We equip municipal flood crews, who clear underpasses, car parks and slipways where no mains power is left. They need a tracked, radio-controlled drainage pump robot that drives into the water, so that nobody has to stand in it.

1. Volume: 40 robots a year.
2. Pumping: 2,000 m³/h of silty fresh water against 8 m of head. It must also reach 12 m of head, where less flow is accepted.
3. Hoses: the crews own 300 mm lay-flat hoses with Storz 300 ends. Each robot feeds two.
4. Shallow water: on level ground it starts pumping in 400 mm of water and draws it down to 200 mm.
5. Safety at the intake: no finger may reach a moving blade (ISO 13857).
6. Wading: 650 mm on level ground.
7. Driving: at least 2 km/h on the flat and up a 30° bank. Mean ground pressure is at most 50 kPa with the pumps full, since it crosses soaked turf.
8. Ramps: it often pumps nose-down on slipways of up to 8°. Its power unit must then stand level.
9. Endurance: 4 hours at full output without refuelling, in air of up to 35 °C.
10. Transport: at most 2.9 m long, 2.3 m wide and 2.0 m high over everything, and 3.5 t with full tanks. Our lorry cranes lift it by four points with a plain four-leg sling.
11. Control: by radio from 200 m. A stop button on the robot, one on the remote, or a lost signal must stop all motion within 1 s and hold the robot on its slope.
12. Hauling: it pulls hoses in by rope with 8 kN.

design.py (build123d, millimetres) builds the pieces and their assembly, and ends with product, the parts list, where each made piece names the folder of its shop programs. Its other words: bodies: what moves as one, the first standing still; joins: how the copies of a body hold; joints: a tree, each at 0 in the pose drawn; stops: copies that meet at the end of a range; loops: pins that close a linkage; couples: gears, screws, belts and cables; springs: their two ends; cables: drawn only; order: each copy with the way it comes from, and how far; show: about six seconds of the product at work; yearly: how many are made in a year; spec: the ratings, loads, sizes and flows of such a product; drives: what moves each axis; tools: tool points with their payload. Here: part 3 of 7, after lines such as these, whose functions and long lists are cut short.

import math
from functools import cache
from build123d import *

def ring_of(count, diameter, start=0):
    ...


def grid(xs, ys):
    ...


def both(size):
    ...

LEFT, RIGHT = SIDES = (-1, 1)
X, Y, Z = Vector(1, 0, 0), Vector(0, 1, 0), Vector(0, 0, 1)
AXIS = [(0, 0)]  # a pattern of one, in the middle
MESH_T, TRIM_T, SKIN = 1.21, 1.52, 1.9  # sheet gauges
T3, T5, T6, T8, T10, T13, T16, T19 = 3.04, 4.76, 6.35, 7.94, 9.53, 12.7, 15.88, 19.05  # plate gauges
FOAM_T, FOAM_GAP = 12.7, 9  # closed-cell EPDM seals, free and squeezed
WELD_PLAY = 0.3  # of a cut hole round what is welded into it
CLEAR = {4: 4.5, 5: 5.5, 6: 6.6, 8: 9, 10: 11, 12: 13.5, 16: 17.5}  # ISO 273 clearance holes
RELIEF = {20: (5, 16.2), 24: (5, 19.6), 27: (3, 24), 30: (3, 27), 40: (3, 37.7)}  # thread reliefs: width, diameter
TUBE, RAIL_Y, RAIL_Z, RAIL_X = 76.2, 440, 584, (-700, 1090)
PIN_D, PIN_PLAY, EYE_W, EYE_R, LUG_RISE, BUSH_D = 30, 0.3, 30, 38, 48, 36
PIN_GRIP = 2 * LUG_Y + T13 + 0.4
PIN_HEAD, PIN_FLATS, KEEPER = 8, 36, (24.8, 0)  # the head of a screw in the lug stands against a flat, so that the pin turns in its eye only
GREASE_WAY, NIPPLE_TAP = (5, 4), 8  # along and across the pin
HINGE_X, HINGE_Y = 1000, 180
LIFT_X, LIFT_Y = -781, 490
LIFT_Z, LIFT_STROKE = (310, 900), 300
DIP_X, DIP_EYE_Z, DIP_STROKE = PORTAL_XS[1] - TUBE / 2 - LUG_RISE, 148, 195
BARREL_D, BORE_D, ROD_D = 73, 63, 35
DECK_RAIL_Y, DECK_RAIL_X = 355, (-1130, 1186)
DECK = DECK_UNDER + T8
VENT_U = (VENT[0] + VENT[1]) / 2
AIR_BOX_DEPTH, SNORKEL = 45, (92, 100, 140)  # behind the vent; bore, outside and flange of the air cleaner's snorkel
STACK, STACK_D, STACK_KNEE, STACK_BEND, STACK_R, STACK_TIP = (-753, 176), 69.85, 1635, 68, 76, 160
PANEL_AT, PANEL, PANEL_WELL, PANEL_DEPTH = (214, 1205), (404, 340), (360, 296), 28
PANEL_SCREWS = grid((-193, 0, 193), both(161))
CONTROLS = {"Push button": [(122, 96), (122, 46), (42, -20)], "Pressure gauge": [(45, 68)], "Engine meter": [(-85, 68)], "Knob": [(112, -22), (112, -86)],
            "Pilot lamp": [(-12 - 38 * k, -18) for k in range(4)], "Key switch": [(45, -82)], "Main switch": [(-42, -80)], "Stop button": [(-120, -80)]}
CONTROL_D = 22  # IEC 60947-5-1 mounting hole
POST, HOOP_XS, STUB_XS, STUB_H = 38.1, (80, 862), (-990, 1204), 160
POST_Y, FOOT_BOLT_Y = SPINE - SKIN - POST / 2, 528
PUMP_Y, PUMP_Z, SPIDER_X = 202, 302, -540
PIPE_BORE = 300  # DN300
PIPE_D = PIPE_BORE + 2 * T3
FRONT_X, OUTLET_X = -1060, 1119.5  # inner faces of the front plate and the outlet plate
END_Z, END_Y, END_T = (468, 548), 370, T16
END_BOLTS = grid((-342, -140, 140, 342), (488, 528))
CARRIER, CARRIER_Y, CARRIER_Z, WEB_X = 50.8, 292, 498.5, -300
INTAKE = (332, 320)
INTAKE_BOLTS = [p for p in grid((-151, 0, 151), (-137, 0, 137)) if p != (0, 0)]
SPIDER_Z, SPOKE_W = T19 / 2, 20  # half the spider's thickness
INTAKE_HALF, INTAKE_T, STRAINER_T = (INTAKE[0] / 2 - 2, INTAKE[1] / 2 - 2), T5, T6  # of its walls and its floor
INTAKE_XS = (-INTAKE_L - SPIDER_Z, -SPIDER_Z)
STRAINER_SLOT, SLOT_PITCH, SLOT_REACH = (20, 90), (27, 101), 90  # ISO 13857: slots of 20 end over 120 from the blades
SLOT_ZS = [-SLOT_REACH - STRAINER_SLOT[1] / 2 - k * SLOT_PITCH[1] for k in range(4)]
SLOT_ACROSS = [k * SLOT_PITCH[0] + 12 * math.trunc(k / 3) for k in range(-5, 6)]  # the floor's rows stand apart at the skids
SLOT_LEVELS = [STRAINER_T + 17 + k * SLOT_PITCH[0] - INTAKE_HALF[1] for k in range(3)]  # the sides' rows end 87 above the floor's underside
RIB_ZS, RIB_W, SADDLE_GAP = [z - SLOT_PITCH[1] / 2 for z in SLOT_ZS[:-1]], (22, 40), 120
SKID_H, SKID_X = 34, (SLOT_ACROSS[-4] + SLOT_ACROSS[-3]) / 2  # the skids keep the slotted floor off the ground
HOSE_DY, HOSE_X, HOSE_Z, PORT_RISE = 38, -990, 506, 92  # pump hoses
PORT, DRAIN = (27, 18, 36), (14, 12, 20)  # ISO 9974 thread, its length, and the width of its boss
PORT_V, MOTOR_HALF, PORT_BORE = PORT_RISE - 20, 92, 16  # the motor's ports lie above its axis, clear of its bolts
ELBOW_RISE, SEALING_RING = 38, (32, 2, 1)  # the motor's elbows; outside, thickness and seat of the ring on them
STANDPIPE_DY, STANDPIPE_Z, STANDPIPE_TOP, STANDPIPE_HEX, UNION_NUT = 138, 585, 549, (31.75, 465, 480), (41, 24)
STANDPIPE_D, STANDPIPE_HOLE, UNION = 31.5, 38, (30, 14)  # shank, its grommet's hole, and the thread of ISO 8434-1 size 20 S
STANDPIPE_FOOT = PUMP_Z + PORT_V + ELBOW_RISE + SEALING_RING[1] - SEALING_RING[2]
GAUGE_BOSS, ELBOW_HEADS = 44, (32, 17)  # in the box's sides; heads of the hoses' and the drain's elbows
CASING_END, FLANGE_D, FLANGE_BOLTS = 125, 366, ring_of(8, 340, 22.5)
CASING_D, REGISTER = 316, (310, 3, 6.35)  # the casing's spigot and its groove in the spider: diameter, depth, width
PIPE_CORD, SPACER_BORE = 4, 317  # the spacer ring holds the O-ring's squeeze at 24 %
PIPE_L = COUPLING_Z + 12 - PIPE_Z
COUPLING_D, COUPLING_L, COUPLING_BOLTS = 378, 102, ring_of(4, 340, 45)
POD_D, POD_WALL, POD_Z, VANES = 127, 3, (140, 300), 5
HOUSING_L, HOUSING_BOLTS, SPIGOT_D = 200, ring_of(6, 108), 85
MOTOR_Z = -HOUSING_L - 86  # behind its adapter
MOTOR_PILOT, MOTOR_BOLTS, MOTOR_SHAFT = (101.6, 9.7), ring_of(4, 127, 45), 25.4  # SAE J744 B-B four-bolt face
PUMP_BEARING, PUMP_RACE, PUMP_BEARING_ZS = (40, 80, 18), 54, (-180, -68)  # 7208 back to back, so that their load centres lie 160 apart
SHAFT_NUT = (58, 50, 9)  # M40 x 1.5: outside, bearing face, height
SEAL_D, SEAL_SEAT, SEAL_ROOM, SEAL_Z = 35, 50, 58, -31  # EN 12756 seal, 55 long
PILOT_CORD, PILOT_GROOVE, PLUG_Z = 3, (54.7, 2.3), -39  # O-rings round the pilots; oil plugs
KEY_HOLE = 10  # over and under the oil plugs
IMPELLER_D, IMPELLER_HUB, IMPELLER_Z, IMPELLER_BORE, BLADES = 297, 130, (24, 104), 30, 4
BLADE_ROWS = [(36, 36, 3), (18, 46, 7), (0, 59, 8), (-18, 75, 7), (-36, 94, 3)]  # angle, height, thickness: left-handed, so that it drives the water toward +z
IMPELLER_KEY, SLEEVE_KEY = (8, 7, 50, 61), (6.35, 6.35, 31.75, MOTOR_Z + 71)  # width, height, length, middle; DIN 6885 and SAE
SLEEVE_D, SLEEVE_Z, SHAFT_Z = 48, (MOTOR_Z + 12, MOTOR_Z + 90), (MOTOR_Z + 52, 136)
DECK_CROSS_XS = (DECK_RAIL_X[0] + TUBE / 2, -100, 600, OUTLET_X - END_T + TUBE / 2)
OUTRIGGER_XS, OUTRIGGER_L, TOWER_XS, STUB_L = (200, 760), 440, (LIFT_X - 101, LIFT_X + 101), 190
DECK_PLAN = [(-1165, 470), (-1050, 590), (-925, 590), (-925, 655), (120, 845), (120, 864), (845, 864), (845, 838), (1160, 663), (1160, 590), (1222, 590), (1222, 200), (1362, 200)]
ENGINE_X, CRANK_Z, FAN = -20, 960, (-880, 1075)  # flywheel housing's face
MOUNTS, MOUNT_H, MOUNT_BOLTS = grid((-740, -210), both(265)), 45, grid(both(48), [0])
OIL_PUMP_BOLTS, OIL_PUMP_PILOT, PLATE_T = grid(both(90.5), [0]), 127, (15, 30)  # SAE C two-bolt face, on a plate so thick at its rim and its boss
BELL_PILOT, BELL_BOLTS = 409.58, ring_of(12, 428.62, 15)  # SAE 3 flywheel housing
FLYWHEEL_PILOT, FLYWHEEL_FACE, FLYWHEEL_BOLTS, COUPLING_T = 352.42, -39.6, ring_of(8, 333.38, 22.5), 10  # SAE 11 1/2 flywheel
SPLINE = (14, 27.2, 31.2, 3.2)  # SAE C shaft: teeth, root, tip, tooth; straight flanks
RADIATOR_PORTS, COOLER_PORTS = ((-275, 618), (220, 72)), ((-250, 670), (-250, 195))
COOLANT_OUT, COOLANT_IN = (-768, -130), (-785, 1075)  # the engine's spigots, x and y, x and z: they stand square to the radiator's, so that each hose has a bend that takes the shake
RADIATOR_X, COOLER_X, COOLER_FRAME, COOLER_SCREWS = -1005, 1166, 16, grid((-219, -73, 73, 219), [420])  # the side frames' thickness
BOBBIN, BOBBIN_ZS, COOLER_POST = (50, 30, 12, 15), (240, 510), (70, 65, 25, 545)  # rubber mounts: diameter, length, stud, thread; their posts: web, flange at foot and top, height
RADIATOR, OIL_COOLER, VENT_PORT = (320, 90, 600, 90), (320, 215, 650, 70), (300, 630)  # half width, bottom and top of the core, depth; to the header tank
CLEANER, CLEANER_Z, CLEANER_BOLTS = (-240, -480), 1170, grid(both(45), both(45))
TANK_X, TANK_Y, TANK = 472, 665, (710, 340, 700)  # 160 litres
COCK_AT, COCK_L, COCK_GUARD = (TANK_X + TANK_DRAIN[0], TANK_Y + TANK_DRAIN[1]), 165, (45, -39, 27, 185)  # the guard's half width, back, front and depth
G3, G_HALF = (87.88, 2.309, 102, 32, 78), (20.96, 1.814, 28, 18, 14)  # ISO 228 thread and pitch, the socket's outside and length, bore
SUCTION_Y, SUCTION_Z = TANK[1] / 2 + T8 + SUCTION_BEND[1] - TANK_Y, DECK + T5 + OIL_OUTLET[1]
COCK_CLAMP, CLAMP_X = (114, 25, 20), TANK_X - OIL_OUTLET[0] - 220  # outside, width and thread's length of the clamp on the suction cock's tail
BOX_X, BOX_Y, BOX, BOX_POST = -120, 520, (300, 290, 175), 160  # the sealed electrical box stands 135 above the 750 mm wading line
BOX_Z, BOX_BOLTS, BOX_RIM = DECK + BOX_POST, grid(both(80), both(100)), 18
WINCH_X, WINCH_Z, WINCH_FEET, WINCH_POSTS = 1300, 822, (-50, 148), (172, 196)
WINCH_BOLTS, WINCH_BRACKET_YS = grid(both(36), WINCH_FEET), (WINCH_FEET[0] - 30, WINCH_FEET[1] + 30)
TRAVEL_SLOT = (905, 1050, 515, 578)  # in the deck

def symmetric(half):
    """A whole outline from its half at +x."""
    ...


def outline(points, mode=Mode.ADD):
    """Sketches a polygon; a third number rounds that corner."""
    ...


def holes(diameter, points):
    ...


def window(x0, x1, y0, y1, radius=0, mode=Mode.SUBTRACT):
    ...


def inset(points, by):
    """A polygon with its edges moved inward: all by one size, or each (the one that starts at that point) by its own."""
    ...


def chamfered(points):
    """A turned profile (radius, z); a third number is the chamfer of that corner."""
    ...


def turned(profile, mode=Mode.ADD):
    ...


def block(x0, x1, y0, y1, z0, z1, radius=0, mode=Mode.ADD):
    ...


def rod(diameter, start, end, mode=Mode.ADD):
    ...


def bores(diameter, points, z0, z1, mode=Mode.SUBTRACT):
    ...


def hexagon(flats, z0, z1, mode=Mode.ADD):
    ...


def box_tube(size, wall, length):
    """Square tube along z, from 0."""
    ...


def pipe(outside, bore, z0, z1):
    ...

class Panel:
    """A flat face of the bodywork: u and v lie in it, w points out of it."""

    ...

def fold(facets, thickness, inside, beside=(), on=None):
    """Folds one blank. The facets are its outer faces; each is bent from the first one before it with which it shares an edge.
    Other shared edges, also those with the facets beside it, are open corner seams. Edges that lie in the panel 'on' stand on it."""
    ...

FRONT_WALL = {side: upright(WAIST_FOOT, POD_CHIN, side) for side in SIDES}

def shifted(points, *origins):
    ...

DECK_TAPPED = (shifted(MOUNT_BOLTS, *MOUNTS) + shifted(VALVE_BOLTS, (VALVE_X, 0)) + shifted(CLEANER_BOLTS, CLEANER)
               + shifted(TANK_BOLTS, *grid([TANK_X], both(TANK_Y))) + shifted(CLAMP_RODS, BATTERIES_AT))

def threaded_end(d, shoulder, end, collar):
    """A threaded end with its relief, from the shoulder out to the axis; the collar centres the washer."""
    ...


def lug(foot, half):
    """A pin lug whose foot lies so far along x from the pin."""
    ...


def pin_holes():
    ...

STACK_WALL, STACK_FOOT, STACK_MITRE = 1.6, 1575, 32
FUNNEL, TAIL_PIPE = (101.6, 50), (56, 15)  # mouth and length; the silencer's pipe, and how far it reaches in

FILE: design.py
@cache
def make_gland():
    with BuildPart() as gland:
        turned([(0, -8), (6, -8), (6, 5.5), (8.35, 5.5), (8.35, 16), (6, 22), (0, 22)])
        hexagon(15, 0, 3.5)
        bores(6.5, [(0, 0)], -8, 22)
    return gland.part


@cache
def make_gland_nut():
    with BuildPart() as nut:
        hexagon(18, 0, 6)
        bores(12, [(0, 0)], 0, 6)
    return nut.part


# ---- Control panel; its z points into the hood

@cache
def make_panel_frame():
    with BuildPart() as frame:
        with BuildSketch():
            RectangleRounded(*PANEL, 4)
            Rectangle(PANEL_WELL[0] - 5, PANEL_WELL[1] - 5, mode=Mode.SUBTRACT)
            holes(CLEAR[5], PANEL_SCREWS)
        extrude(amount=TRIM_T / 2, both=True)
    return frame.part


@cache
def make_panel_tray():
    rim = [(u * PANEL_WELL[0] / 2, v * PANEL_WELL[1] / 2) for u, v in ((-1, -1), (1, -1), (1, 1), (-1, 1))]
    floor = [(*p, PANEL_DEPTH) for p in inset(rim, PANEL_DEPTH)]
    with BuildPart() as tray:
        fold([floor, *([floor[k - 1], floor[k], (*rim[k], 0), (*rim[k - 1], 0)] for k in range(4))], TRIM_T, (0, 0, 0), on=Panel((0, 0, 0), X, Y, Z))
        bores(CONTROL_D + 0.3, [p for points in CONTROLS.values() for p in points], 0, PANEL_DEPTH)
    return tray.part


def control(*front):
    """The threaded neck and contact block of a panel unit, and the profile of its front."""
    turned(chamfered([(0, -45), (9.5, -45), (9.5, -14), (CONTROL_D / 2, -14), (CONTROL_D / 2, 0), *front]))


@cache
def make_push_button():
    with BuildPart() as button:
        control((14, 0), (14, 4, 2), (9, 4), (9, 6), (0, 6))
    return button.part


@cache
def make_pilot_lamp():
    with BuildPart() as lamp:
        control((13, 0), (13, 3), (8, 3), (8, 12, 3), (0, 12))
    return lamp.part


@cache
def make_pressure_gauge():
    with BuildPart() as gauge:
        control((38, 0), (38, 16, 3), (30, 16), (30, 13), (0, 13))
        block(-1, 1, -6, 26, 13, 14)
        with Locations((0, 0, 13)), PolarLocations(26, 10, 135, 300):  # ticks
            Box(5, 1, 0.8, mode=Mode.SUBTRACT)
    return gauge.part


@cache
def make_engine_meter():
    with BuildPart() as meter:
        control((12, 0), (12, 1), (0, 1))
        block(-44, 44, -36, 36, 0, 14, 6)
        block(-34, 34, -28, 10, 13, 14, mode=Mode.SUBTRACT)
        bores(12, grid((-24, -8, 8, 24), [22]), 14, 16, Mode.ADD)
    return meter.part


@cache
def make_knob():
    with BuildPart() as knob:
        control((13, 0), (13, 6), (28, 6), (26, 32, 4), (0, 32))
        bores(14, ring_of(7, 62), 6, 32)
    return knob.part


@cache
def make_key_switch():
    with BuildPart() as switch:
        control((17, 0), (17, 8, 2), (0, 8))
        block(-14, 14, -3, 3, 8, 36, 2)
    return switch.part


@cache
def make_main_switch():
    with BuildPart() as switch:
        control((28, 0), (28, 12, 3), (0, 12))
        block(-6, 6, -27, 27, 12, 30, 4)
    return switch.part


@cache
def make_stop_button():
    with BuildPart() as button:
        control((14, 0), (14, 18), (19, 18), (19, 32, 5), (0, 32))
    return button.part


# ---- Pivots and cylinders

PIN_END = -PIN_GRIP / 2 - PIN_HEAD


def pin_profile(stock=0):
    """The journal is hardened, and ground to size."""
    journal = PIN_D / 2 - 0.03 + stock
    return chamfered([(0, PIN_END), (21, PIN_END, 1), (21, -PIN_GRIP / 2), (journal, -PIN_GRIP / 2), (journal, PIN_GRIP / 2, 1 + stock), *threaded_end(20, PIN_GRIP / 2, PIN_GRIP / 2 + 30, 2.5)])


@cache
def make_pivot_pin():
    with BuildPart() as pin:
        turned(pin_profile())
        for side in SIDES:
            block(*sorted((side * PIN_FLATS / 2, side * 25)), -25, 25, PIN_END, -PIN_GRIP / 2, mode=Mode.SUBTRACT)
        bores(6, AXIS, PIN_END, PIN_END + NIPPLE_TAP)
        bores(GREASE_WAY[0], AXIS, PIN_END, GREASE_WAY[1] / 2 + 2)
        rod(GREASE_WAY[1], (0, 0, 0), (PIN_D, 0, 0), Mode.SUBTRACT)
    return pin.part


@cache
def make_grease_nipple():
    with BuildPart() as nipple:
        turned([(1, -5.5), (3, -5.5), (3, 3), (2.2, 5), (2.2, 6), (3.25, 7.5), (3.25, 8.5), (2, 10.5), (1, 10.5)])
        hexagon(7, 0, 3)
        bores(2, AXIS, 0, 3)
    return nipple.part


BUSH_FLANGE = 48

BUSH_PROFILE = chamfered([(PIN_D / 2 + 0.04, -EYE_W / 2, 0.5), (BUSH_D / 2 + 0.04, -EYE_W / 2, 0.8), (BUSH_D / 2 + 0.04, T19 / 2), (BUSH_FLANGE / 2, T19 / 2), (BUSH_FLANGE / 2, EYE_W / 2, 0.8),
                          (PIN_D / 2 + 0.04, EYE_W / 2, 0.5)])  # the bore closes to size as it is pressed in


@cache
def make_hinge_bush():
    with BuildPart() as bush:
        turned(BUSH_PROFILE)
    return bush.part


EYE_FOOT = OUTLET_X - END_T - HINGE_X


@cache
def make_hinge_eye():
    with BuildPart() as eye:
        with BuildSketch():
            lug(EYE_FOOT, EYE_R)
            holes(BUSH_D, AXIS)
        extrude(amount=T19 / 2, both=True)
    return eye.part


def cylinder_eye(z):
    rod(62, (0, -EYE_W / 2, z), (0, EYE_W / 2, z))
    rod(PIN_D, (0, -EYE_W, z), (0, EYE_W, z), Mode.SUBTRACT)


def barrel(stroke):
    """Along z from its eye, with the load-holding valve on its +x side."""
    end = 60 + stroke + 40
    with BuildPart() as tube:
        block(-22, 22, *both(EYE_W / 2), 18, 52)
        turned(chamfered([(0, 50), (BARREL_D / 2, 50, 3), (BARREL_D / 2, end + 36, 3), (ROD_D / 2 + 0.05, end + 36), (ROD_D / 2 + 0.05, end), (BORE_D / 2, end), (BORE_D / 2, 60), (0, 60)]))
        block(BORE_D / 2 + 1, 66, -14, 14, 70, 135, 3)
        cylinder_eye(0)
    return tube.part


def piston_rod(length):
    with BuildPart() as ram:
        turned([(0, 60), (BORE_D / 2 - 0.05, 60), (BORE_D / 2 - 0.05, 100), (ROD_D / 2, 100), (ROD_D / 2, length - 54), (14, length - 50), (14, length - 20), (0, length - 20)])
        cylinder_eye(length)
    return ram.part


@cache
def make_lift_barrel():
    return barrel(LIFT_STROKE)


@cache
def make_lift_rod():
    return piston_rod(LIFT_Z[1] - LIFT_Z[0])


@cache
def make_dip_barrel():
    return barrel(DIP_STROKE)


@cache
def make_dip_rod():
    return piston_rod(RAIL_Z - DIP_EYE_Z)


# ---- Pump carrier

@cache
def make_carrier_rail():
    with BuildPart() as rail:
        box_tube(CARRIER, T5, OUTLET_X - FRONT_X - 2 * END_T)
    return rail.part


@cache
def make_carrier_end():
    with BuildPart() as end:
        with BuildSketch():
            window(*both(END_Y), *END_Z, 6, Mode.ADD)
            holes(10, END_BOLTS)
        extrude(amount=END_T / 2, both=True)
    return end.part


@cache
def make_carrier_web():
    with BuildPart() as web:
        with BuildSketch():
            window(*both(CARRIER_Y - CARRIER / 2), END_Z[0] - 8, END_Z[1] - 6, mode=Mode.ADD)
            for y in both(PUMP_Y):  # these pass the hoses with their crimped ends
                window(y - HOSE_DY - 20, y + HOSE_DY + 20, HOSE_Z - 32, HOSE_Z + 24, 12)
        extrude(amount=T10 / 2, both=True)
    return web.part


@cache
def make_pipe_saddle():
    """Cradles both pipes, which carry the cylinder's force to the ends of the unit."""
    with BuildPart() as saddle:
        with BuildSketch():
            outline(symmetric([(70, DIP_EYE_Z - EYE_R, 100), (PUMP_Y, PUMP_Z - PIPE_D / 2 - 14), (PUMP_Y, PUMP_Z - 40)]))
            holes(PIPE_D + 0.1, grid(both(PUMP_Y), [PUMP_Z]))
        extrude(amount=T10 / 2, both=True)
    return saddle.part


@cache
def make_eye_plate():
    """Its pin lies just under the pipes, so that it can be drawn with them in place."""
    with BuildPart() as plate:
        with BuildSketch():
            Rectangle(SADDLE_GAP, 2 * EYE_R)
            pin_holes()
        extrude(amount=T13 / 2, both=True)
    return plate.part


@cache
def make_front_plate():
    """Bedded in sealant on both intake flanges, so that it lets no air in."""
    with BuildPart() as plate:
        with BuildSketch():
            window(*both(END_Y), PUMP_Z - INTAKE[1] / 2, END_Z[1], 5, Mode.ADD)
            holes(CLEAR[10], END_BOLTS + [(side * PUMP_Y + u, PUMP_Z + v) for side in SIDES for u, v in INTAKE_BOLTS])
        extrude(amount=T6 / 2, both=True)
    return plate.part


# ---- Water path

@cache
def make_intake_flange():
    """Its opening passes the cartridge with both elbows on."""
    u, v, wide, step = INTAKE[0] / 2 - 30, INTAKE[1] / 2 - 38, STANDPIPE_DY + PORT[2] / 2 + 1, PORT_V - 24
    with BuildPart() as flange:
        with BuildSketch():
            RectangleRounded(*INTAKE, 4)
            outline(symmetric([(u, -v, 20), (u, step, 4), (wide, step, 4), (wide, v, 4)]), Mode.SUBTRACT)
            holes(10, INTAKE_BOLTS)
        extrude(amount=T16 / 2, both=True)
    return flange.part


def strainer_slots(rows, levels):
    with Locations(*grid(rows, levels)):
        SlotOverall(*STRAINER_SLOT[::-1], mode=Mode.SUBTRACT)


@cache
def make_intake_hood():
    """Top of a box that is airtight down to its low slots: once primed, it pumps down to about 150 of water."""
    with BuildPart() as hood:
        with BuildSketch():
            window(*INTAKE_XS, *both(INTAKE_HALF[0]), mode=Mode.ADD)
            holes(STANDPIPE_HOLE, grid([HOSE_X - SPIDER_X], both(STANDPIPE_DY)))
            holes(DRAIN[2], [(HOSE_X - SPIDER_X, 0)])
            holes(KEY_HOLE, [(PLUG_Z, 0)])
        extrude(amount=INTAKE_T / 2, both=True)
    return hood.part


@cache
def make_intake_side():
    """Its slots stay open whatever the floor stands on."""
    with BuildPart() as wall:
        with BuildSketch():
            window(*INTAKE_XS, STRAINER_T - INTAKE_HALF[1], INTAKE_HALF[1] - INTAKE_T, mode=Mode.ADD)
            strainer_slots(SLOT_ZS[:-1], SLOT_LEVELS)
            holes(GAUGE_BOSS + WELD_PLAY, [(HOSE_X - SPIDER_X, PORT_V)])
        extrude(amount=INTAKE_T / 2, both=True)
    return wall.part


@cache
def make_gauge_boss():
    """Takes a vacuum gauge on the test stand, and a plug after it."""
    with BuildPart() as boss:
        with BuildSketch():
            Circle(GAUGE_BOSS / 2)
            holes(8, AXIS)
        extrude(amount=T6 / 2, both=True)
    return boss.part


@cache
def make_strainer():
    """The box's floor. With those of the sides, its slots give 0.11 m2, for 2.6 m/s."""
    with BuildPart() as strainer:
        with BuildSketch():
            window(*INTAKE_XS, *both(INTAKE_HALF[0]), mode=Mode.ADD)
            strainer_slots(SLOT_ZS, SLOT_ACROSS)
            holes(KEY_HOLE, [(PLUG_Z, 0)])
        extrude(amount=STRAINER_T / 2, both=True)
    return strainer.part


@cache
def make_strainer_rib():
    """A frame that carries all four walls against the suction, and the skids against the ground."""
    u, v = (half - INTAKE_T - 0.1 for half in INTAKE_HALF)
    with BuildPart() as rib:
        with BuildSketch():
            window(*both(u), STRAINER_T - INTAKE_HALF[1], v, 7, Mode.ADD)
            window(*both(u - RIB_W[0]), RIB_W[1] - v, v - RIB_W[0], 30)
        extrude(amount=T8 / 2, both=True)
    return rib.part


@cache
def make_skid():
    """Its heel lies under the middle rib. Lowered onto flat ground, the four lift the robot's nose with about 3 kN each."""
    (front, back), heel = INTAKE_XS, RIB_ZS[1]
    with BuildPart() as skid:
        with BuildSketch():
            outline([(front, 0), (front, -3), (heel, -SKID_H, 200), (back - 60, -SKID_H, 40), (back, -8), (back, 0)])
        extrude(amount=T10 / 2, both=True)
    return skid.part


@cache
def make_spider_blank():
    with BuildPart() as spider:
        with BuildSketch(mode=Mode.PRIVATE) as openings:
            Circle(PIPE_BORE / 2)
            Circle(IMPELLER_HUB / 2, mode=Mode.SUBTRACT)
            with PolarLocations(0, 2, 45, 180):
                Rectangle(PIPE_D, SPOKE_W, mode=Mode.SUBTRACT)
            fillet(openings.vertices(), 8)
        with BuildSketch():
            RectangleRounded(*INTAKE, 4)
            add(openings.sketch, mode=Mode.SUBTRACT)
            holes(SPIGOT_D, AXIS)
            holes(CLEAR[8], HOUSING_BOLTS)
        extrude(amount=SPIDER_Z, both=True)
    return spider.part


@cache
def make_spider():
    """The housing's bore and the casing's groove are milled in one set-up, which centres the impeller."""
    diameter, depth, width = REGISTER
    with BuildPart() as spider:
        add(make_spider_blank())
        turned([(diameter / 2 - width, SPIDER_Z - depth), (diameter / 2, SPIDER_Z - depth), (diameter / 2, SPIDER_Z), (diameter / 2 - width, SPIDER_Z)], Mode.SUBTRACT)
    return spider.part


CASING_PROFILE = chamfered([(PIPE_BORE / 2, SPIDER_Z - REGISTER[1] + 0.2, 0.5), (REGISTER[0] / 2 - 0.12, SPIDER_Z - REGISTER[1] + 0.2, 0.5), (REGISTER[0] / 2 - 0.12, SPIDER_Z), (CASING_D / 2, SPIDER_Z),
                            (CASING_D / 2, CASING_END), (PIPE_BORE / 2, CASING_END, 1)])


@cache
def make_pump_casing():
    """Bored from thick tube; the impeller's tips run 1.5 from it."""
    with BuildPart() as casing:
        turned(CASING_PROFILE)
    return casing.part


@cache
def make_delivery_pipe():
    with BuildPart() as tube:
        pipe(PIPE_D, PIPE_BORE, 0, PIPE_L)
    return tube.part


def pipe_flange(bore, hole, thickness):
    with BuildPart() as flange:
        with BuildSketch():
            Circle(FLANGE_D / 2)
            holes(bore, AXIS)
            holes(hole, FLANGE_BOLTS)
        extrude(amount=thickness / 2, both=True)
    return flange.part


@cache
def make_casing_flange():
    return pipe_flange(CASING_D + WELD_PLAY, CLEAR[8], T10)


@cache
def make_pipe_flange():
    return pipe_flange(PIPE_D + WELD_PLAY, 8, T10)


@cache
def make_spacer_ring():
    """Lies round the O-ring, at the pipe's flange and under the coupling."""
    with BuildPart() as ring:
        with BuildSketch():
            Circle(FLANGE_D / 2 - 2)
            holes(SPACER_BORE, AXIS)
            holes(CLEAR[8], FLANGE_BOLTS)
            holes(CLEAR[10], COUPLING_BOLTS)
        extrude(amount=T3 / 2, both=True)
    return ring.part


@cache
def make_o_ring(bore, cord):
    with BuildPart() as ring:
        Torus((bore + cord) / 2, cord / 2)
    return ring.part


@cache
def make_vane_pod():
    with BuildPart() as pod:
        pipe(POD_D, POD_D - 2 * POD_WALL, *POD_Z)
    return pod.part


@cache
def make_pod_cone():
    with BuildPart() as cone:
        turned([(POD_D / 2, 0), (17, 140), (17 - POD_WALL, 140), (POD_D / 2 - POD_WALL, 0)])
    return cone.part


@cache
def make_guide_vane():
    """Its bent nose meets the swirl behind the impeller."""
    root, tip, knee, lean = POD_D / 2, PIPE_BORE / 2 - 0.1, POD_Z[0] + 50, -40
    with BuildPart() as vane:
        fold([[(root, -T3 / 2, knee), (tip, -T3 / 2, knee), (tip, -T3 / 2, POD_Z[1] - 5), (root, -T3 / 2, POD_Z[1] - 5)],
              [(root, -T3 / 2, knee), (tip, -T3 / 2, knee), (tip - 9, lean, POD_Z[0] + 5), (root, lean, POD_Z[0] + 5)]], T3, (100, 500, knee))
    return vane.part


@cache
def make_outlet_plate():
    with BuildPart() as plate:
        with BuildSketch():
            outline(symmetric([(END_Y + 5, PUMP_Z - 167, 120), (END_Y + 5, END_Z[1], 22)]))
            holes(PIPE_D + WELD_PLAY, grid(both(PUMP_Y), [PUMP_Z]))
            holes(CLEAR[10], END_BOLTS + [(side * PUMP_Y + u, PUMP_Z + v) for side in SIDES for u, v in COUPLING_BOLTS])
        extrude(amount=T6 / 2, both=True)
    return plate.part


@cache
def make_hose_coupling():
    """Storz 300 fixed coupling with three claws."""
    r, end = COUPLING_D / 2, COUPLING_L - 14
    with BuildPart() as coupling:
        turned(chamfered([(PIPE_D / 2 + 0.3, 0), (181, 0), (181, 18), (163, 20), (163, 52), (r, 58), (r, end, 3), (172, end), (172, end - 16), (158, end - 16), (158, end - 24),
                          (PIPE_BORE / 2 - 4, end - 24), (PIPE_BORE / 2 - 4, 16), (PIPE_D / 2 + 0.3, 16)]))
        for angle in (75, 195, 315):
            with BuildSketch(Plane.XZ.rotated((0, 0, angle))):
                outline([(163, end - 16), (172, end - 16), (172, end + 4), (182, end + 4), (182, COUPLING_L), (163, COUPLING_L)])
            revolve(axis=Axis.Z, revolution_arc=26)
        bores(10, COUPLING_BOLTS, 0, 18)
    return coupling.part


@cache
def make_coupling_seal():
    with BuildPart() as seal:
        pipe(316, PIPE_BORE - 2, COUPLING_L - 38, COUPLING_L - 26)
    return seal.part


# ---- Pump cartridge

def pilot_seat(face):
    """The recess for a pilot, with its O-ring's groove, from inside out to that face."""
    return [(MOTOR_PILOT[0] / 2 + 0.02, face + 12), (MOTOR_PILOT[0] / 2 + 0.02, face + PILOT_GROOVE[1], 0.3), (PILOT_GROOVE[0], face + PILOT_GROOVE[1]), (PILOT_GROOVE[0], face), (75, face, 1)]


BEARING_SHOULDER, SPACER_BORE_R = PUMP_BEARING_ZS[1] + PUMP_BEARING[2], 35.5
HOUSING_PROFILE = chamfered([*pilot_seat(-HOUSING_L), (75, -HOUSING_L + 30), (IMPELLER_HUB / 2, -HOUSING_L + 55), (IMPELLER_HUB / 2, -SPIDER_Z, 1), (SPIGOT_D / 2 - 0.07, -SPIDER_Z), (SPIGOT_D / 2 - 0.07, SPIDER_Z, 1),
                             (SEAL_ROOM / 2, SPIDER_Z, 1), (SEAL_ROOM / 2, SEAL_Z + 10), (SEAL_SEAT / 2, SEAL_Z + 10, 1), (SEAL_SEAT / 2, SEAL_Z), (21, SEAL_Z), (21, -45), (35, -45), (35, BEARING_SHOULDER),
                             (PUMP_BEARING[1] / 2, BEARING_SHOULDER), (PUMP_BEARING[1] / 2, -HOUSING_L + 12, 1)])
HOUSING_TAP, PLUG_TAP = 24, 12


@cache
def make_bearing_housing():
    with BuildPart() as housing:
        turned(HOUSING_PROFILE)
        bores(8, HOUSING_BOLTS, -SPIDER_Z - HOUSING_TAP, -SPIDER_Z)
        for way in SIDES:  # bearings and seal run in oil: its drain and its filler
            for d, start in ((6.8, 0), (8, IMPELLER_HUB / 2 - PLUG_TAP)):
                rod(d, (0, way * start, PLUG_Z), (0, way * IMPELLER_HUB / 2, PLUG_Z), Mode.SUBTRACT)
        bores(12, MOTOR_BOLTS, -HOUSING_L, HOUSING_TAP - HOUSING_L)
    return housing.part


ADAPTER_PROFILE = chamfered([*pilot_seat(MOTOR_Z), (75, -HOUSING_L, 1), (MOTOR_PILOT[0] / 2, -HOUSING_L), (MOTOR_PILOT[0] / 2, MOTOR_PILOT[1] - HOUSING_L, 1), (PUMP_BEARING[1] / 2 - 0.1, MOTOR_PILOT[1] - HOUSING_L),
                             (PUMP_BEARING[1] / 2 - 0.1, PUMP_BEARING_ZS[0], 1), (SPACER_BORE_R, PUMP_BEARING_ZS[0], 0.5), (SPACER_BORE_R, MOTOR_Z + 12, 1)])


@cache
def make_motor_adapter():
    """Holds the sleeve; its nose takes the impeller's thrust from the outer rings."""
    with BuildPart() as adapter:
        turned(ADAPTER_PROFILE)
        bores(CLEAR[12], MOTOR_BOLTS, MOTOR_Z, -HOUSING_L)
    return adapter.part


BEARING_SPACER_PROFILE = chamfered([(SPACER_BORE_R, PUMP_BEARING_ZS[0] + PUMP_BEARING[2], 0.5), (PUMP_BEARING[1] / 2 - 0.1, PUMP_BEARING_ZS[0] + PUMP_BEARING[2], 1),
                                    (PUMP_BEARING[1] / 2 - 0.1, PUMP_BEARING_ZS[1], 1), (SPACER_BORE_R, PUMP_BEARING_ZS[1], 0.5)])


@cache
def make_bearing_spacer():
    """Lies between the outer rings."""
    with BuildPart() as spacer:
        turned(BEARING_SPACER_PROFILE)
    return spacer.part


@cache
def make_shaft_nut():
    """Sets the bearings' end play to 0.02 to 0.05."""
    outside, face, height = SHAFT_NUT
    with BuildPart() as nut:
        turned([(PUMP_BEARING[0] / 2, 0), (face / 2, 0), (outside / 2, 2.3), (outside / 2, height), (PUMP_BEARING[0] / 2, height)])
        with PolarLocations(outside / 2, 4):
            Box(5, 6, 2 * height + 2, mode=Mode.SUBTRACT)
    return nut.part


NUT_RELIEF = PUMP_BEARING_ZS[0] + 2
SHAFT_PROFILE = chamfered([(0, SHAFT_Z[0]), (MOTOR_SHAFT / 2 - 0.02, SHAFT_Z[0], 1), (MOTOR_SHAFT / 2 - 0.02, SLEEVE_Z[1]), (PUMP_BEARING[0] / 2, SLEEVE_Z[1], 1), (PUMP_BEARING[0] / 2, NUT_RELIEF - RELIEF[40][0]),
                           (RELIEF[40][1] / 2, NUT_RELIEF - RELIEF[40][0]), (RELIEF[40][1] / 2, NUT_RELIEF), (PUMP_BEARING[0] / 2, NUT_RELIEF), (PUMP_BEARING[0] / 2, BEARING_SHOULDER), (24, BEARING_SHOULDER),
                           (24, BEARING_SHOULDER + 4, 0.5), (SEAL_D / 2, BEARING_SHOULDER + 4), (SEAL_D / 2, IMPELLER_Z[0], 0.8), (IMPELLER_BORE / 2 - 0.02, IMPELLER_Z[0]),
                           (IMPELLER_BORE / 2 - 0.02, IMPELLER_Z[1] - 2, 1), *threaded_end(20, IMPELLER_Z[1] - 2, SHAFT_Z[1], 4.5)])


def key(size, diameter, mode=Mode.ADD, middle=None):
    """A parallel key, sunk half its height into a shaft along z."""
    width, height, length, z = size
    with BuildSketch(Plane.YZ.offset(diameter / 2 - height / 2)) as plan:
        with Locations((0, z if middle is None else middle)):
            SlotOverall(length, width, rotation=90)
    extrude(plan.sketch, height, dir=X, mode=mode)


def keyway(size, diameter, z0, z1):
    block(0, diameter / 2 + size[1] / 2 + 0.3, *both(size[0] / 2 + 0.02), z0, z1, mode=Mode.SUBTRACT)


@cache
def make_pump_shaft():
    with BuildPart() as shaft:
        turned(SHAFT_PROFILE)
        key(IMPELLER_KEY, IMPELLER_BORE, Mode.SUBTRACT)
        key(SLEEVE_KEY, MOTOR_SHAFT, Mode.SUBTRACT)
    return shaft.part


@cache
def make_impeller_key():
    with BuildPart() as part:
        key(IMPELLER_KEY, IMPELLER_BORE)
    return part.part


@cache
def make_sleeve_key():
    with BuildPart() as part:
        key(SLEEVE_KEY, MOTOR_SHAFT)
    return part.part


SLEEVE_PROFILE = chamfered([(MOTOR_SHAFT / 2, SLEEVE_Z[0], 0.5), (SLEEVE_D / 2, SLEEVE_Z[0], 1), (SLEEVE_D / 2, SLEEVE_Z[1], 1), (MOTOR_SHAFT / 2, SLEEVE_Z[1], 0.5)])


@cache
def make_shaft_sleeve():
    with BuildPart() as sleeve:
        turned(SLEEVE_PROFILE)
        keyway(SLEEVE_KEY, MOTOR_SHAFT, *SLEEVE_Z)
        rod(8, (0, 0, SLEEVE_KEY[3]), (0, SLEEVE_D, SLEEVE_KEY[3]), Mode.SUBTRACT)
    return sleeve.part


@cache
def make_set_screw(length):
    with BuildPart() as screw:
        turned(chamfered([(0, 0), (4, 0, 0.6), (4, -length, 1.2), (0, -length)]))
        hexagon(4, -4, 0, Mode.SUBTRACT)
    return screw.part


IMPELLER_PROFILE = [(IMPELLER_BORE / 2, IMPELLER_Z[0]), (IMPELLER_HUB / 2, IMPELLER_Z[0]), (IMPELLER_HUB / 2, IMPELLER_Z[1]), (IMPELLER_HUB / 2 - 9, IMPELLER_Z[1]), (IMPELLER_HUB / 2 - 11, IMPELLER_Z[0] + 16, 5),
                    (29, IMPELLER_Z[0] + 16, 5), (27, IMPELLER_Z[1]), (IMPELLER_BORE / 2, IMPELLER_Z[1])]


def blade(rows, inner, outer, flare=0):
    """Lofted through sections in planes that hold the axis: (angle, from z, to z). The flare thickens its root."""
    edge = [(inner, flare), (inner + flare, 0), (outer, 0)] if flare else [(inner, 0), (outer, 0)]
    return Solid.make_loft([Rot(0, 0, angle) * Wire.make_polygon([*((r, 0, z0 - more) for r, more in edge), *((r, 0, z1 + more) for r, more in edge[::-1])]) for angle, z0, z1 in rows])


TIP_STOCK = 1


def cast_blades():
    with PolarLocations(0, BLADES):
        add(blade([(angle, z - t / 2, z + t / 2) for angle, z, t in BLADE_ROWS], IMPELLER_HUB / 2 - 2, IMPELLER_D / 2 + TIP_STOCK, 6))


@cache
def make_impeller():
    """Its tips are turned true to the bore, and it is balanced to G 6.3 by drilling the hub's rim."""
    with BuildPart() as impeller:
        cast_blades()
        bores(IMPELLER_D, AXIS, *IMPELLER_Z, Mode.INTERSECT)
        turned(IMPELLER_PROFILE)
        keyway(IMPELLER_KEY, IMPELLER_BORE, *IMPELLER_Z)
    return impeller.part


@cache
def make_seal_seat():
    with BuildPart() as seat:
        pipe(SEAL_SEAT + 0.04, SEAL_D + 1.5, SEAL_Z, SEAL_Z + 10)
    return seat.part


@cache
def make_seal_head():
    """Face ring, bellows, spring and spring plate."""
    z, bore = SEAL_Z + 10, SEAL_D / 2 - 0.02  # the rubber bellows grips the shaft by some hundredths
    with BuildPart() as head:
        turned([(bore, z), (22, z), (22, z + 4), (24.5, z + 4), (24.5, z + 16), (23, z + 16), (23, IMPELLER_Z[0] - 3), (24.5, IMPELLER_Z[0] - 3), (24.5, IMPELLER_Z[0]), (bore, IMPELLER_Z[0])])
    return head.part


PORT_Z, ELBOW_REACH, STANDPIPE_L = HOSE_X - SPIDER_X - MOTOR_Z, STANDPIPE_DY - MOTOR_HALF, STANDPIPE_TOP - STANDPIPE_FOOT


@cache
def make_motor_elbow():
    """Its lock nut and O-ring seal on the motor's port, which lies at z = 0; the standpipe comes down along y."""
    (d, length, width), (ring, _, seat), top = PORT, SEALING_RING, Vector(0, ELBOW_RISE, ELBOW_REACH)
    with BuildPart() as elbow:
        rod(d, (0, 0, -length), (0, 0, ELBOW_REACH))
        hexagon(32, 0, 12)
        block(*both(width / 2), -width / 2, ELBOW_RISE, ELBOW_REACH - width / 2, ELBOW_REACH + width / 2)
        rod(PORT_BORE, (0, 0, -length), (0, 0, ELBOW_REACH + PORT_BORE / 2), Mode.SUBTRACT)
        for diameter, depth in ((ring + 0.4, seat), (d, length + 2), (PORT_BORE - 1, ELBOW_RISE)):
            rod(diameter, top, top - Y * depth, Mode.SUBTRACT)
    return elbow.part


UNION_CONE, UNION_RELIEF = (22.9, 20, 6.8), STANDPIPE_L - UNION[1] - RELIEF[UNION[0]][0]  # 24 degrees: mouth, bottom, depth
STANDPIPE_HEX_ZS = [z - STANDPIPE_FOOT for z in STANDPIPE_HEX[1:]]
STANDPIPE_PROFILE = chamfered([(PORT_BORE / 2, -PORT[1]), (PORT[0] / 2, -PORT[1], 1.5), (PORT[0] / 2, -RELIEF[PORT[0]][0]), (RELIEF[PORT[0]][1] / 2, -RELIEF[PORT[0]][0]), (RELIEF[PORT[0]][1] / 2, 0), (STANDPIPE_D / 2, 0, 0.3),
                               (STANDPIPE_D / 2, STANDPIPE_HEX_ZS[0]), *((0.58 * STANDPIPE_HEX[0], z, 1.5) for z in STANDPIPE_HEX_ZS), (UNION[0] / 2, STANDPIPE_HEX_ZS[1]),
                               (UNION[0] / 2, UNION_RELIEF), (RELIEF[UNION[0]][1] / 2, UNION_RELIEF), (RELIEF[UNION[0]][1] / 2, STANDPIPE_L - UNION[1]), (UNION[0] / 2, STANDPIPE_L - UNION[1]), (UNION[0] / 2, STANDPIPE_L, 1.5),
                               (UNION_CONE[0] / 2, STANDPIPE_L), *((d / 2, STANDPIPE_L - UNION_CONE[2]) for d in (UNION_CONE[1], PORT_BORE))])


@cache
def make_standpipe():
    """Screws into the motor's elbow from above, through its grommet; with both out, the cartridge slides out of the box."""
    with BuildPart() as standpipe:
        hexagon(STANDPIPE_HEX[0], -PORT[1], STANDPIPE_L)
        turned(STANDPIPE_PROFILE, Mode.INTERSECT)
    return standpipe.part


def elbow_head(d, head, foot, rise):
    """The hose leaves along x."""
    rod(d, (0, 0, 0), (0, 0, rise))
    block(*both(head / 2), *both(head / 2), rise - head / 2, rise + head / 2, 3)
    rod(d, (0, 0, rise), (head, 0, rise))
    rod(0.6 * d, (0, 0, foot), (0, 0, rise), Mode.SUBTRACT)
    rod(0.55 * d, (-0.2 * d, 0, rise), (head, 0, rise), Mode.SUBTRACT)


@cache
def make_port_elbow():
    """Its union nut draws its cone, which has an O-ring, into the standpipe."""
    (d, length), (flats, height), (mouth, bottom, depth) = UNION, UNION_NUT, UNION_CONE
    with BuildPart() as elbow:
        hexagon(flats, -length, height - length)
        bores(d, AXIS, -length, 0)
        turned([(0, 0), (mouth / 2 - 0.1, 0), (bottom / 2, 0.5 - depth), (0, 0.5 - depth)])
        elbow_head(PORT[0], ELBOW_HEADS[0], -depth, STANDPIPE_Z - STANDPIPE_TOP)
    return elbow.part


@cache
def make_drain_elbow():
    """Its long shank reaches the motor through the intake hood."""
    with BuildPart() as elbow:
        bores(DRAIN[0], AXIS, -DRAIN[1], 0, Mode.ADD)
        elbow_head(DRAIN[0], ELBOW_HEADS[1], -DRAIN[1], HOSE_Z - PUMP_Z - PORT_RISE)
    return elbow.part


@cache
def make_grommet(d, hole):
    """Keeps air out of the intake; the suction draws it onto its flange."""
    with BuildPart() as grommet:
        turned(chamfered([(d / 2 - 0.2, -8), (hole / 2 + 0.3, -8, 1), (hole / 2 + 0.3, 0), (hole / 2 + 4, 0), (hole / 2 + 4, 3), (d / 2 - 0.2, 3, 0.5)]))
    return grommet.part


@cache
def make_blanking_plug(hole):
    with BuildPart() as plug:
        turned(chamfered([(0, -8), (hole / 2 + 0.3, -8, 1), (hole / 2 + 0.3, 0), (hole / 2 + 4, 0), (hole / 2 + 4, 3, 1), (0, 3)]))
    return plug.part


@cache
def make_pump_motor():
    """z = 0 is its flange's face."""
    with BuildPart() as motor:
        block(-58, 58, -58, 58, -14, 0, 16)
        bores(35.1, AXIS, -14, 0)
        turned(chamfered([(0, -195), (62, -195, 8), (62, -75), (48, -60), (48, -14), (MOTOR_PILOT[0] / 2, -14), (MOTOR_PILOT[0] / 2, MOTOR_PILOT[1], 1), (17.55, MOTOR_PILOT[1]), (17.55, -70), (44.5, -70), (44.5, -150), (0, -150)]))
        with BuildSketch(Plane.XY.offset(PORT_Z)):  # port block
            outline(symmetric([(36, 48), (60, 10), (MOTOR_HALF, 2 * PORT_V - PORT_RISE), (MOTOR_HALF, PORT_RISE)]))
        extrude(amount=22, both=True)
        for way in SIDES:
            for d, end in ((PORT[0], MOTOR_HALF - PORT[1] - 2), (PORT_BORE, 20)):
                rod(d, (way * MOTOR_HALF, PORT_V, PORT_Z), (way * end, PORT_V, PORT_Z), Mode.SUBTRACT)
        rod(DRAIN[0], (0, PORT_RISE - DRAIN[1] - 2, PORT_Z), (0, PORT_RISE, PORT_Z), Mode.SUBTRACT)
        bores(CLEAR[12], MOTOR_BOLTS, -14, 0)
        bores(24, MOTOR_BOLTS, -195, -14)
    return motor.part


@cache
def make_pump_motor_rotor():
    with BuildPart() as rotor:
        turned(chamfered([(0, -149.8), (44, -149.8), (44, -70.2), (17.5, -70.2), (17.5, SLEEVE_Z[0] - MOTOR_Z - 0.3), (MOTOR_SHAFT / 2, SLEEVE_Z[0] - MOTOR_Z - 0.3), (MOTOR_SHAFT / 2, 48, 1), (0, 48)]))
        bores(18, ring_of(9, 60), -149.8, -85)
        key(SLEEVE_KEY, MOTOR_SHAFT, middle=30)
    return rotor.part


# ---- Platform

@cache
def make_deck_rail():
    with BuildPart() as rail:
        box_tube(TUBE, T5, DECK_RAIL_X[1] - DECK_RAIL_X[0])
    return rail.part


@cache
def make_deck_cross_tube():
    with BuildPart() as tube:
        box_tube(TUBE, T5, 2 * DECK_RAIL_Y - TUBE)
    return tube.part


@cache
def make_outrigger():
    with BuildPart() as tube:
        box_tube(TUBE, T5, OUTRIGGER_L)
    return tube.part


@cache
def make_tower_outrigger():
    with BuildPart() as tube:
        box_tube(TUBE, T5, STUB_L)
    return tube.part


@cache
def make_deck():
    with BuildPart() as deck:
        with BuildSketch():
            outline([(x, side * y, 4) for side in SIDES for x, y in DECK_PLAN[::side]])
            window(-960, -180, -180, 180, 30)  # sump
            window(20, 480, -280, 280, 30)
            window(740, 1080, -290, 290, 30)  # pump hoses
            window(-610, -310, -680, -430, 30)
            for side in SIDES:
                window(LIFT_X - 52, LIFT_X + 56, side * LIFT_Y - 48, side * LIFT_Y + 48, 20)
                window(*TRAVEL_SLOT[:2], *sorted(side * y for y in TRAVEL_SLOT[2:]), 15)
                window(TANK_X - (220 if side == LEFT else 100), TANK_X + 220, side * TANK_Y - 140, side * TANK_Y + 140, 30)
            holes(G_HALF[2] + 12, [COCK_AT])
            holes(8, DECK_TAPPED)
            holes(CLEAR[8], shifted(WINCH_BOLTS, (WINCH_X, 0)) + shifted(BOX_BOLTS, (BOX_X, BOX_Y)))
            holes(CLEAR[10], grid((*HOOP_XS, *STUB_XS), both(FOOT_BOLT_Y)) + [(CLAMP_X, SUCTION_Y)])
        extrude(amount=T8 / 2, both=True)
    return deck.part


@cache
def make_tower_plate():
    """Straddles the cylinder's barrel."""
    foot = DECK - LIFT_Z[1]
    with BuildPart() as tower:
        with BuildSketch():
            outline(symmetric([(58, -44, 20), (74, foot), (118, foot), (96, -25, 60), (30, EYE_R + 4, 50)]))
            pin_holes()
        extrude(amount=T13 / 2, both=True)
    return tower.part


@cache
def make_winch_bracket():
    """Takes the rope's pull from the deck into the rear cross tube."""
    reach = DECK_PLAN[-1][0] - 8 - DECK_CROSS_XS[-1] - TUBE / 2
    with BuildPart() as bracket:
        with BuildSketch():
            outline([(0, 0), (0, -TUBE + 8), (15, -TUBE + 8), (48, -31, 25), (75, -31, 60), (reach, -6), (reach, 0)])
        extrude(amount=T19 / 2, both=True)
    return bracket.part


POST_PROFILE, POST_TAP = chamfered([(0, 0), (15, 0, 1), (15, BOX_POST, 1), (0, BOX_POST)]), 16


@cache
def make_box_post():
    with BuildPart() as post:
        turned(POST_PROFILE)
        bores(8, AXIS, 0, POST_TAP)
    return post.part


# ---- Engine and oil supply

ENGINE_OUTLET, ENGINE_INLET = Vector(*COOLANT_OUT, DECK + RADIATOR_PORTS[0][1]), Vector(COOLANT_IN[0], RADIATOR_PORTS[1][0], COOLANT_IN[1])

@cache
def make_engine():
    """Four cylinders with turbocharger. x = 0 is the flywheel housing's face (SAE 3), z = 0 the crankshaft."""
    foot, fan = DECK + MOUNT_H - CRANK_Z, (FAN[0] - ENGINE_X, FAN[1] - CRANK_Z)
    inlet, outlet = (spigot - Vector(ENGINE_X, 0, CRANK_Z) for spigot in (ENGINE_INLET, ENGINE_OUTLET))
    with BuildPart() as engine:
        rod(450, (-130, 0, 0), (0, 0, 0))
        block(-790, -130, -160, 160, -90, 90, 20)  # crankcase
        block(-780, -130, -115, 115, 90, 330, 25)
        block(-770, -140, -95, 95, 330, 420, 10)  # head
        block(-760, -150, -72, 72, 420, 490, 30)
        block(-740, -220, -130, 130, -285, -90, 40)  # sump
        block(-815, -790, -190, 140, -110, 200, 10)  # gear case
        rod(170, (-830, 0, -40), (-815, 0, -40))
        guard = Plane((-833, 0, fan[1]), z_dir=X)  # finger guard behind the fan
        add([guard.location * Solid.extrude(Face(Wire.make_circle(r + 3), [Wire.make_circle(r)]), Z * 3) for r in range(68, 245, 13)])
        add([guard.location * Rot(0, 0, angle) * Pos(68, -3, 2) * Solid.make_box(172, 6, 4) for angle in range(0, 360, 90)])
        rod(70, (fan[0] + 32, 0, fan[1]), (-815, 0, fan[1]))
        rod(30, (fan[0] - 20, 0, fan[1]), (fan[0] + 32, 0, fan[1]))
        for d, start, end in ((44, inlet - Y * 120, inlet + Y * 24), (43, inlet, inlet - Z * 75), (19, inlet, inlet + X * 55)):  # the water pump's inlet, with the fill line's spigot
            rod(d, start, end)
        rod(44, outlet + Y * 70, outlet)  # the thermostat's outlet, with the head's vent
        rod(8, outlet + Y * 50, outlet + Vector(0, 50, 65))
        rod(140, (-810, -205, 240), (-630, -205, 240))  # alternator
        block(-780, -700, -170, -100, 210, 260)
        rod(110, (-380, 205, 20), (-130, 205, 20))  # starter
        block(-560, -330, -200, -115, 100, 210, 10)  # injection pump
        block(-560, -360, 115, 150, 110, 240, 6)  # engine controller
        rod(95, (-270, -165, 130), (-270, -165, 300))  # fuel filter
        block(-300, -240, -150, -100, 270, 310)
        rod(64, (-720, 110, 360), (-200, 110, 360))  # exhaust manifold
        rod(150, (-360, 176, 290), (-280, 176, 290))  # turbine
        rod(140, (-280, 176, 290), (-190, 176, 290))
        rod(76, (-320, 176, 290), (-320, 176, 385))
        rod(64, (-720, -110, 360), (-200, -110, 360))  # inlet manifold
        for x, y in MOUNTS:
            block(x - ENGINE_X - 40, x - ENGINE_X + 40, *sorted((y * 0.55, y * 1.1)), foot, foot + 12, 6)
            block(x - ENGINE_X - 40, x - ENGINE_X + 40, *sorted((y * 0.55, y * 0.65)), foot, -40)
        bores(CLEAR[12], shifted(MOUNTS, (-ENGINE_X, 0)), foot, foot + 12)
        rod(BELL_PILOT, (-110, 0, 0), (0, 0, 0), Mode.SUBTRACT)
        rod(90.1, (-190, 0, 0), (0, 0, 0), Mode.SUBTRACT)
        for y, z in BELL_BOLTS:
            rod(10, (-20, y, z), (0, y, z), Mode.SUBTRACT)
    return engine.part


@cache
def make_flywheel():
    """With the end of the crankshaft; z runs back from the housing's face."""
    with BuildPart() as flywheel:
        turned(chamfered([(0, -189.8), (45, -189.8), (45, -100), (190, -100), (190, -30, 2), (FLYWHEEL_PILOT / 2, -30, 1), (FLYWHEEL_PILOT / 2, FLYWHEEL_FACE), (157, FLYWHEEL_FACE), (157, -70), (0, -70)]))
        bores(10, FLYWHEEL_BOLTS, FLYWHEEL_FACE - 20, FLYWHEEL_FACE)
    return flywheel.part


def spline(z0, z1, play=0, mode=Mode.ADD):
    teeth, root, tip, width = SPLINE
    with BuildSketch(Plane.XY.offset(z0)) as section:
        Circle(root / 2 + play)
        with PolarLocations(root / 2, teeth):
            Rectangle(tip - root + 2 * play, width + 2 * play)
    extrude(section.sketch, z1 - z0, dir=Z, mode=mode)


@cache
def make_flywheel_coupling():
    face = FLYWHEEL_FACE + COUPLING_T
    with BuildPart() as coupling:
        turned(chamfered([(0, FLYWHEEL_FACE), (FLYWHEEL_PILOT / 2 - 0.05, FLYWHEEL_FACE, 1), (FLYWHEEL_PILOT / 2 - 0.05, face), (70, face), (55, -8), (32, -8), (32, 15, 1), (0, 15)]))
        spline(FLYWHEEL_FACE, 15, 0.04, Mode.SUBTRACT)
        bores(CLEAR[10], FLYWHEEL_BOLTS, FLYWHEEL_FACE, face)
    return coupling.part


@cache
def make_pump_plate():
    rim, boss = PLATE_T
    with BuildPart() as plate:
        turned(chamfered([(OIL_PUMP_PILOT / 2, 0), (190, 0), (190, -4), (BELL_PILOT / 2 - 0.05, -4, 1), (BELL_PILOT / 2 - 0.05, 0), (225, 0), (225, rim, 1), (140, rim), (125, boss), (OIL_PUMP_PILOT / 2, boss, 1)]))
        bores(CLEAR[10], BELL_BOLTS, 0, rim)
        bores(16, OIL_PUMP_BOLTS, 0, boss)
    return plate.part


@cache
def make_engine_fan():
    with BuildPart() as fan:
        pipe(130, 30.1, -20, 31.8)
        with BuildSketch(Plane.XY.rotated((-24, 0, 0))) as wing:  # it draws air in through the nose
            outline([(45, -24), (228, -46, 14), (228, 46, 14), (45, 24)])
        one = Solid.extrude(wing.face(), Z * 4)
        with PolarLocations(0, 7):
            add(one)
    return fan.part


@cache
def make_silencer():
    """In the engine's coordinates; its tail pipe blows into the stack."""
    x, y, z, end = STACK[0] - ENGINE_X, STACK[1], 470, STACK_FOOT - FUNNEL[1] + TAIL_PIPE[1] - CRANK_Z
    with BuildPart() as silencer:
        rod(150, (x - 60, y + 8, z), (-260, y + 8, z))
        rod(76, (-320, y, 385), (-320, y, z))
        rod(TAIL_PIPE[0], (x, y, z), (x, y, end))
        rod(TAIL_PIPE[0] - 4, (x, y, z), (x, y, end), Mode.SUBTRACT)
    return silencer.part


@cache
def make_engine_mount():
    with BuildPart() as mount:
        block(-62, 62, -40, 40, 0, 4, 20)
        turned([(0, 4), (36, 4), (30, MOUNT_H), (0, MOUNT_H)])
        bores(CLEAR[8], MOUNT_BOLTS, 0, 4)
        bores(12, AXIS, MOUNT_H - 24, MOUNT_H)
    return mount.part


@cache
def make_cooler_post():
    """A channel on the deck, over its rail; y = 0 is the face for the rubber mounts."""
    web, foot, top, height = COOLER_POST
    flanges = [[(x, 0, 0), (x, foot, 0), (x, top, height), (x, 0, height)] for x in both(web / 2)]
    with BuildPart() as post:
        fold([[flanges[0][0], flanges[1][0], flanges[1][-1], flanges[0][-1]], *flanges], T3, (0, 20, 100))
        Panel((0, 0, 0), X, Z, Y).pierce(CLEAR[10], grid([0], BOBBIN_ZS), 2 * T3)
    return post.part


@cache
def make_cooler_mount():
    """A rubber bobbin between two steel discs; four let a cooler move 2 mm at 1 g."""
    diameter, length, stud, tap = BOBBIN
    with BuildPart() as mount:
        turned(chamfered([(0, -stud), (5, -stud, 0.6), (5, 0), (diameter / 2, 0), (diameter / 2, 3), (diameter / 2 - 2, length / 2), (diameter / 2, length - 3), (diameter / 2, length), (5, length), (5, length - tap), (0, length - tap)]))
    return mount.part


def cooler(half, low, high, depth):
    """A finned core between side frames, which are tapped for the rubber mounts; z = 0 is the deck."""
    outside = half + COOLER_FRAME
    block(*both(depth / 2 - 6), *both(half), low, high)
    for side in SIDES:
        block(*both(depth / 2), *sorted((side * half, side * outside)), low, high)
    for z in (low - 40, high):
        block(*both(depth / 2), *both(outside), z, z + 40, 6)
    add([Solid.make_box(depth - 4, 2 * half, 12, Plane((2 - depth / 2, -half, z))) for z in range(low + 12, high - 12, 32)])
    for side, z in grid(SIDES, BOBBIN_ZS):
        rod(10, (0, side * outside, z), (0, side * (outside - BOBBIN[2] - 1), z), Mode.SUBTRACT)


@cache
def make_radiator():
    z = FAN[1] - DECK
    with BuildPart() as radiator:
        cooler(*RADIATOR)
        block(38, 60, -300, 300, 95, 602)  # shroud
        rod(500, (60, 0, z), (FAN[0] - RADIATOR_X + 25, 0, z))
        rod(490, (45, 0, z), (FAN[0] - RADIATOR_X + 25, 0, z), Mode.SUBTRACT)
        for y, z in RADIATOR_PORTS:
            rod(44, (0, y, z), (75, y, z))
        rod(8, (0, *VENT_PORT), (75, *VENT_PORT))
    return radiator.part


@cache
def make_oil_cooler():
    """Stands right behind the rear grille, through which its fan draws outside air; the warm air leaves by the outlet above."""
    with BuildPart() as unit:
        cooler(*OIL_COOLER)
        rod(400, (-95, 0, 432), (-29, 0, 432))  # fan in its guard
        rod(120, (-135, 0, 432), (-95, 0, 432))
        for y, z in COOLER_PORTS:
            rod(36, (-60, y, z), (-30, y, z))
        for y, z in COOLER_SCREWS:  # the fan's through bolts
            rod(13, (25, y, z), (37, y, z))
    return unit.part


@cache
def make_air_cleaner():
    z, door, (bore, outside, flange) = CLEANER_Z - DECK, FRONT_WALL[LEFT], SNORKEL
    mouth = door.point(VENT_U, CLEANER_Z, -SKIN - AIR_BOX_DEPTH - FOAM_GAP) - Vector(*CLEANER, DECK)
    with BuildPart() as cleaner:
        block(-60, 60, -60, 60, 0, 4, 8)
        block(-25, 25, -25, 25, 4, z - 90)
        rod(210, (-200, 0, z), (200, 0, z))
        rod(226, (-200, 0, z), (-160, 0, z))
        rod(outside, mouth, mouth + door.w * (mouth.Y / -door.w.Y + 30))  # it breathes outside air only, through the door's air box
        rod(flange, mouth, mouth - door.w * 10)
        rod(bore, mouth, mouth - door.w * 160, Mode.SUBTRACT)
        rod(66, (200, 0, z), (225, 0, z))
        bores(CLEAR[8], CLEANER_BOLTS, 0, 4)
    return cleaner.part
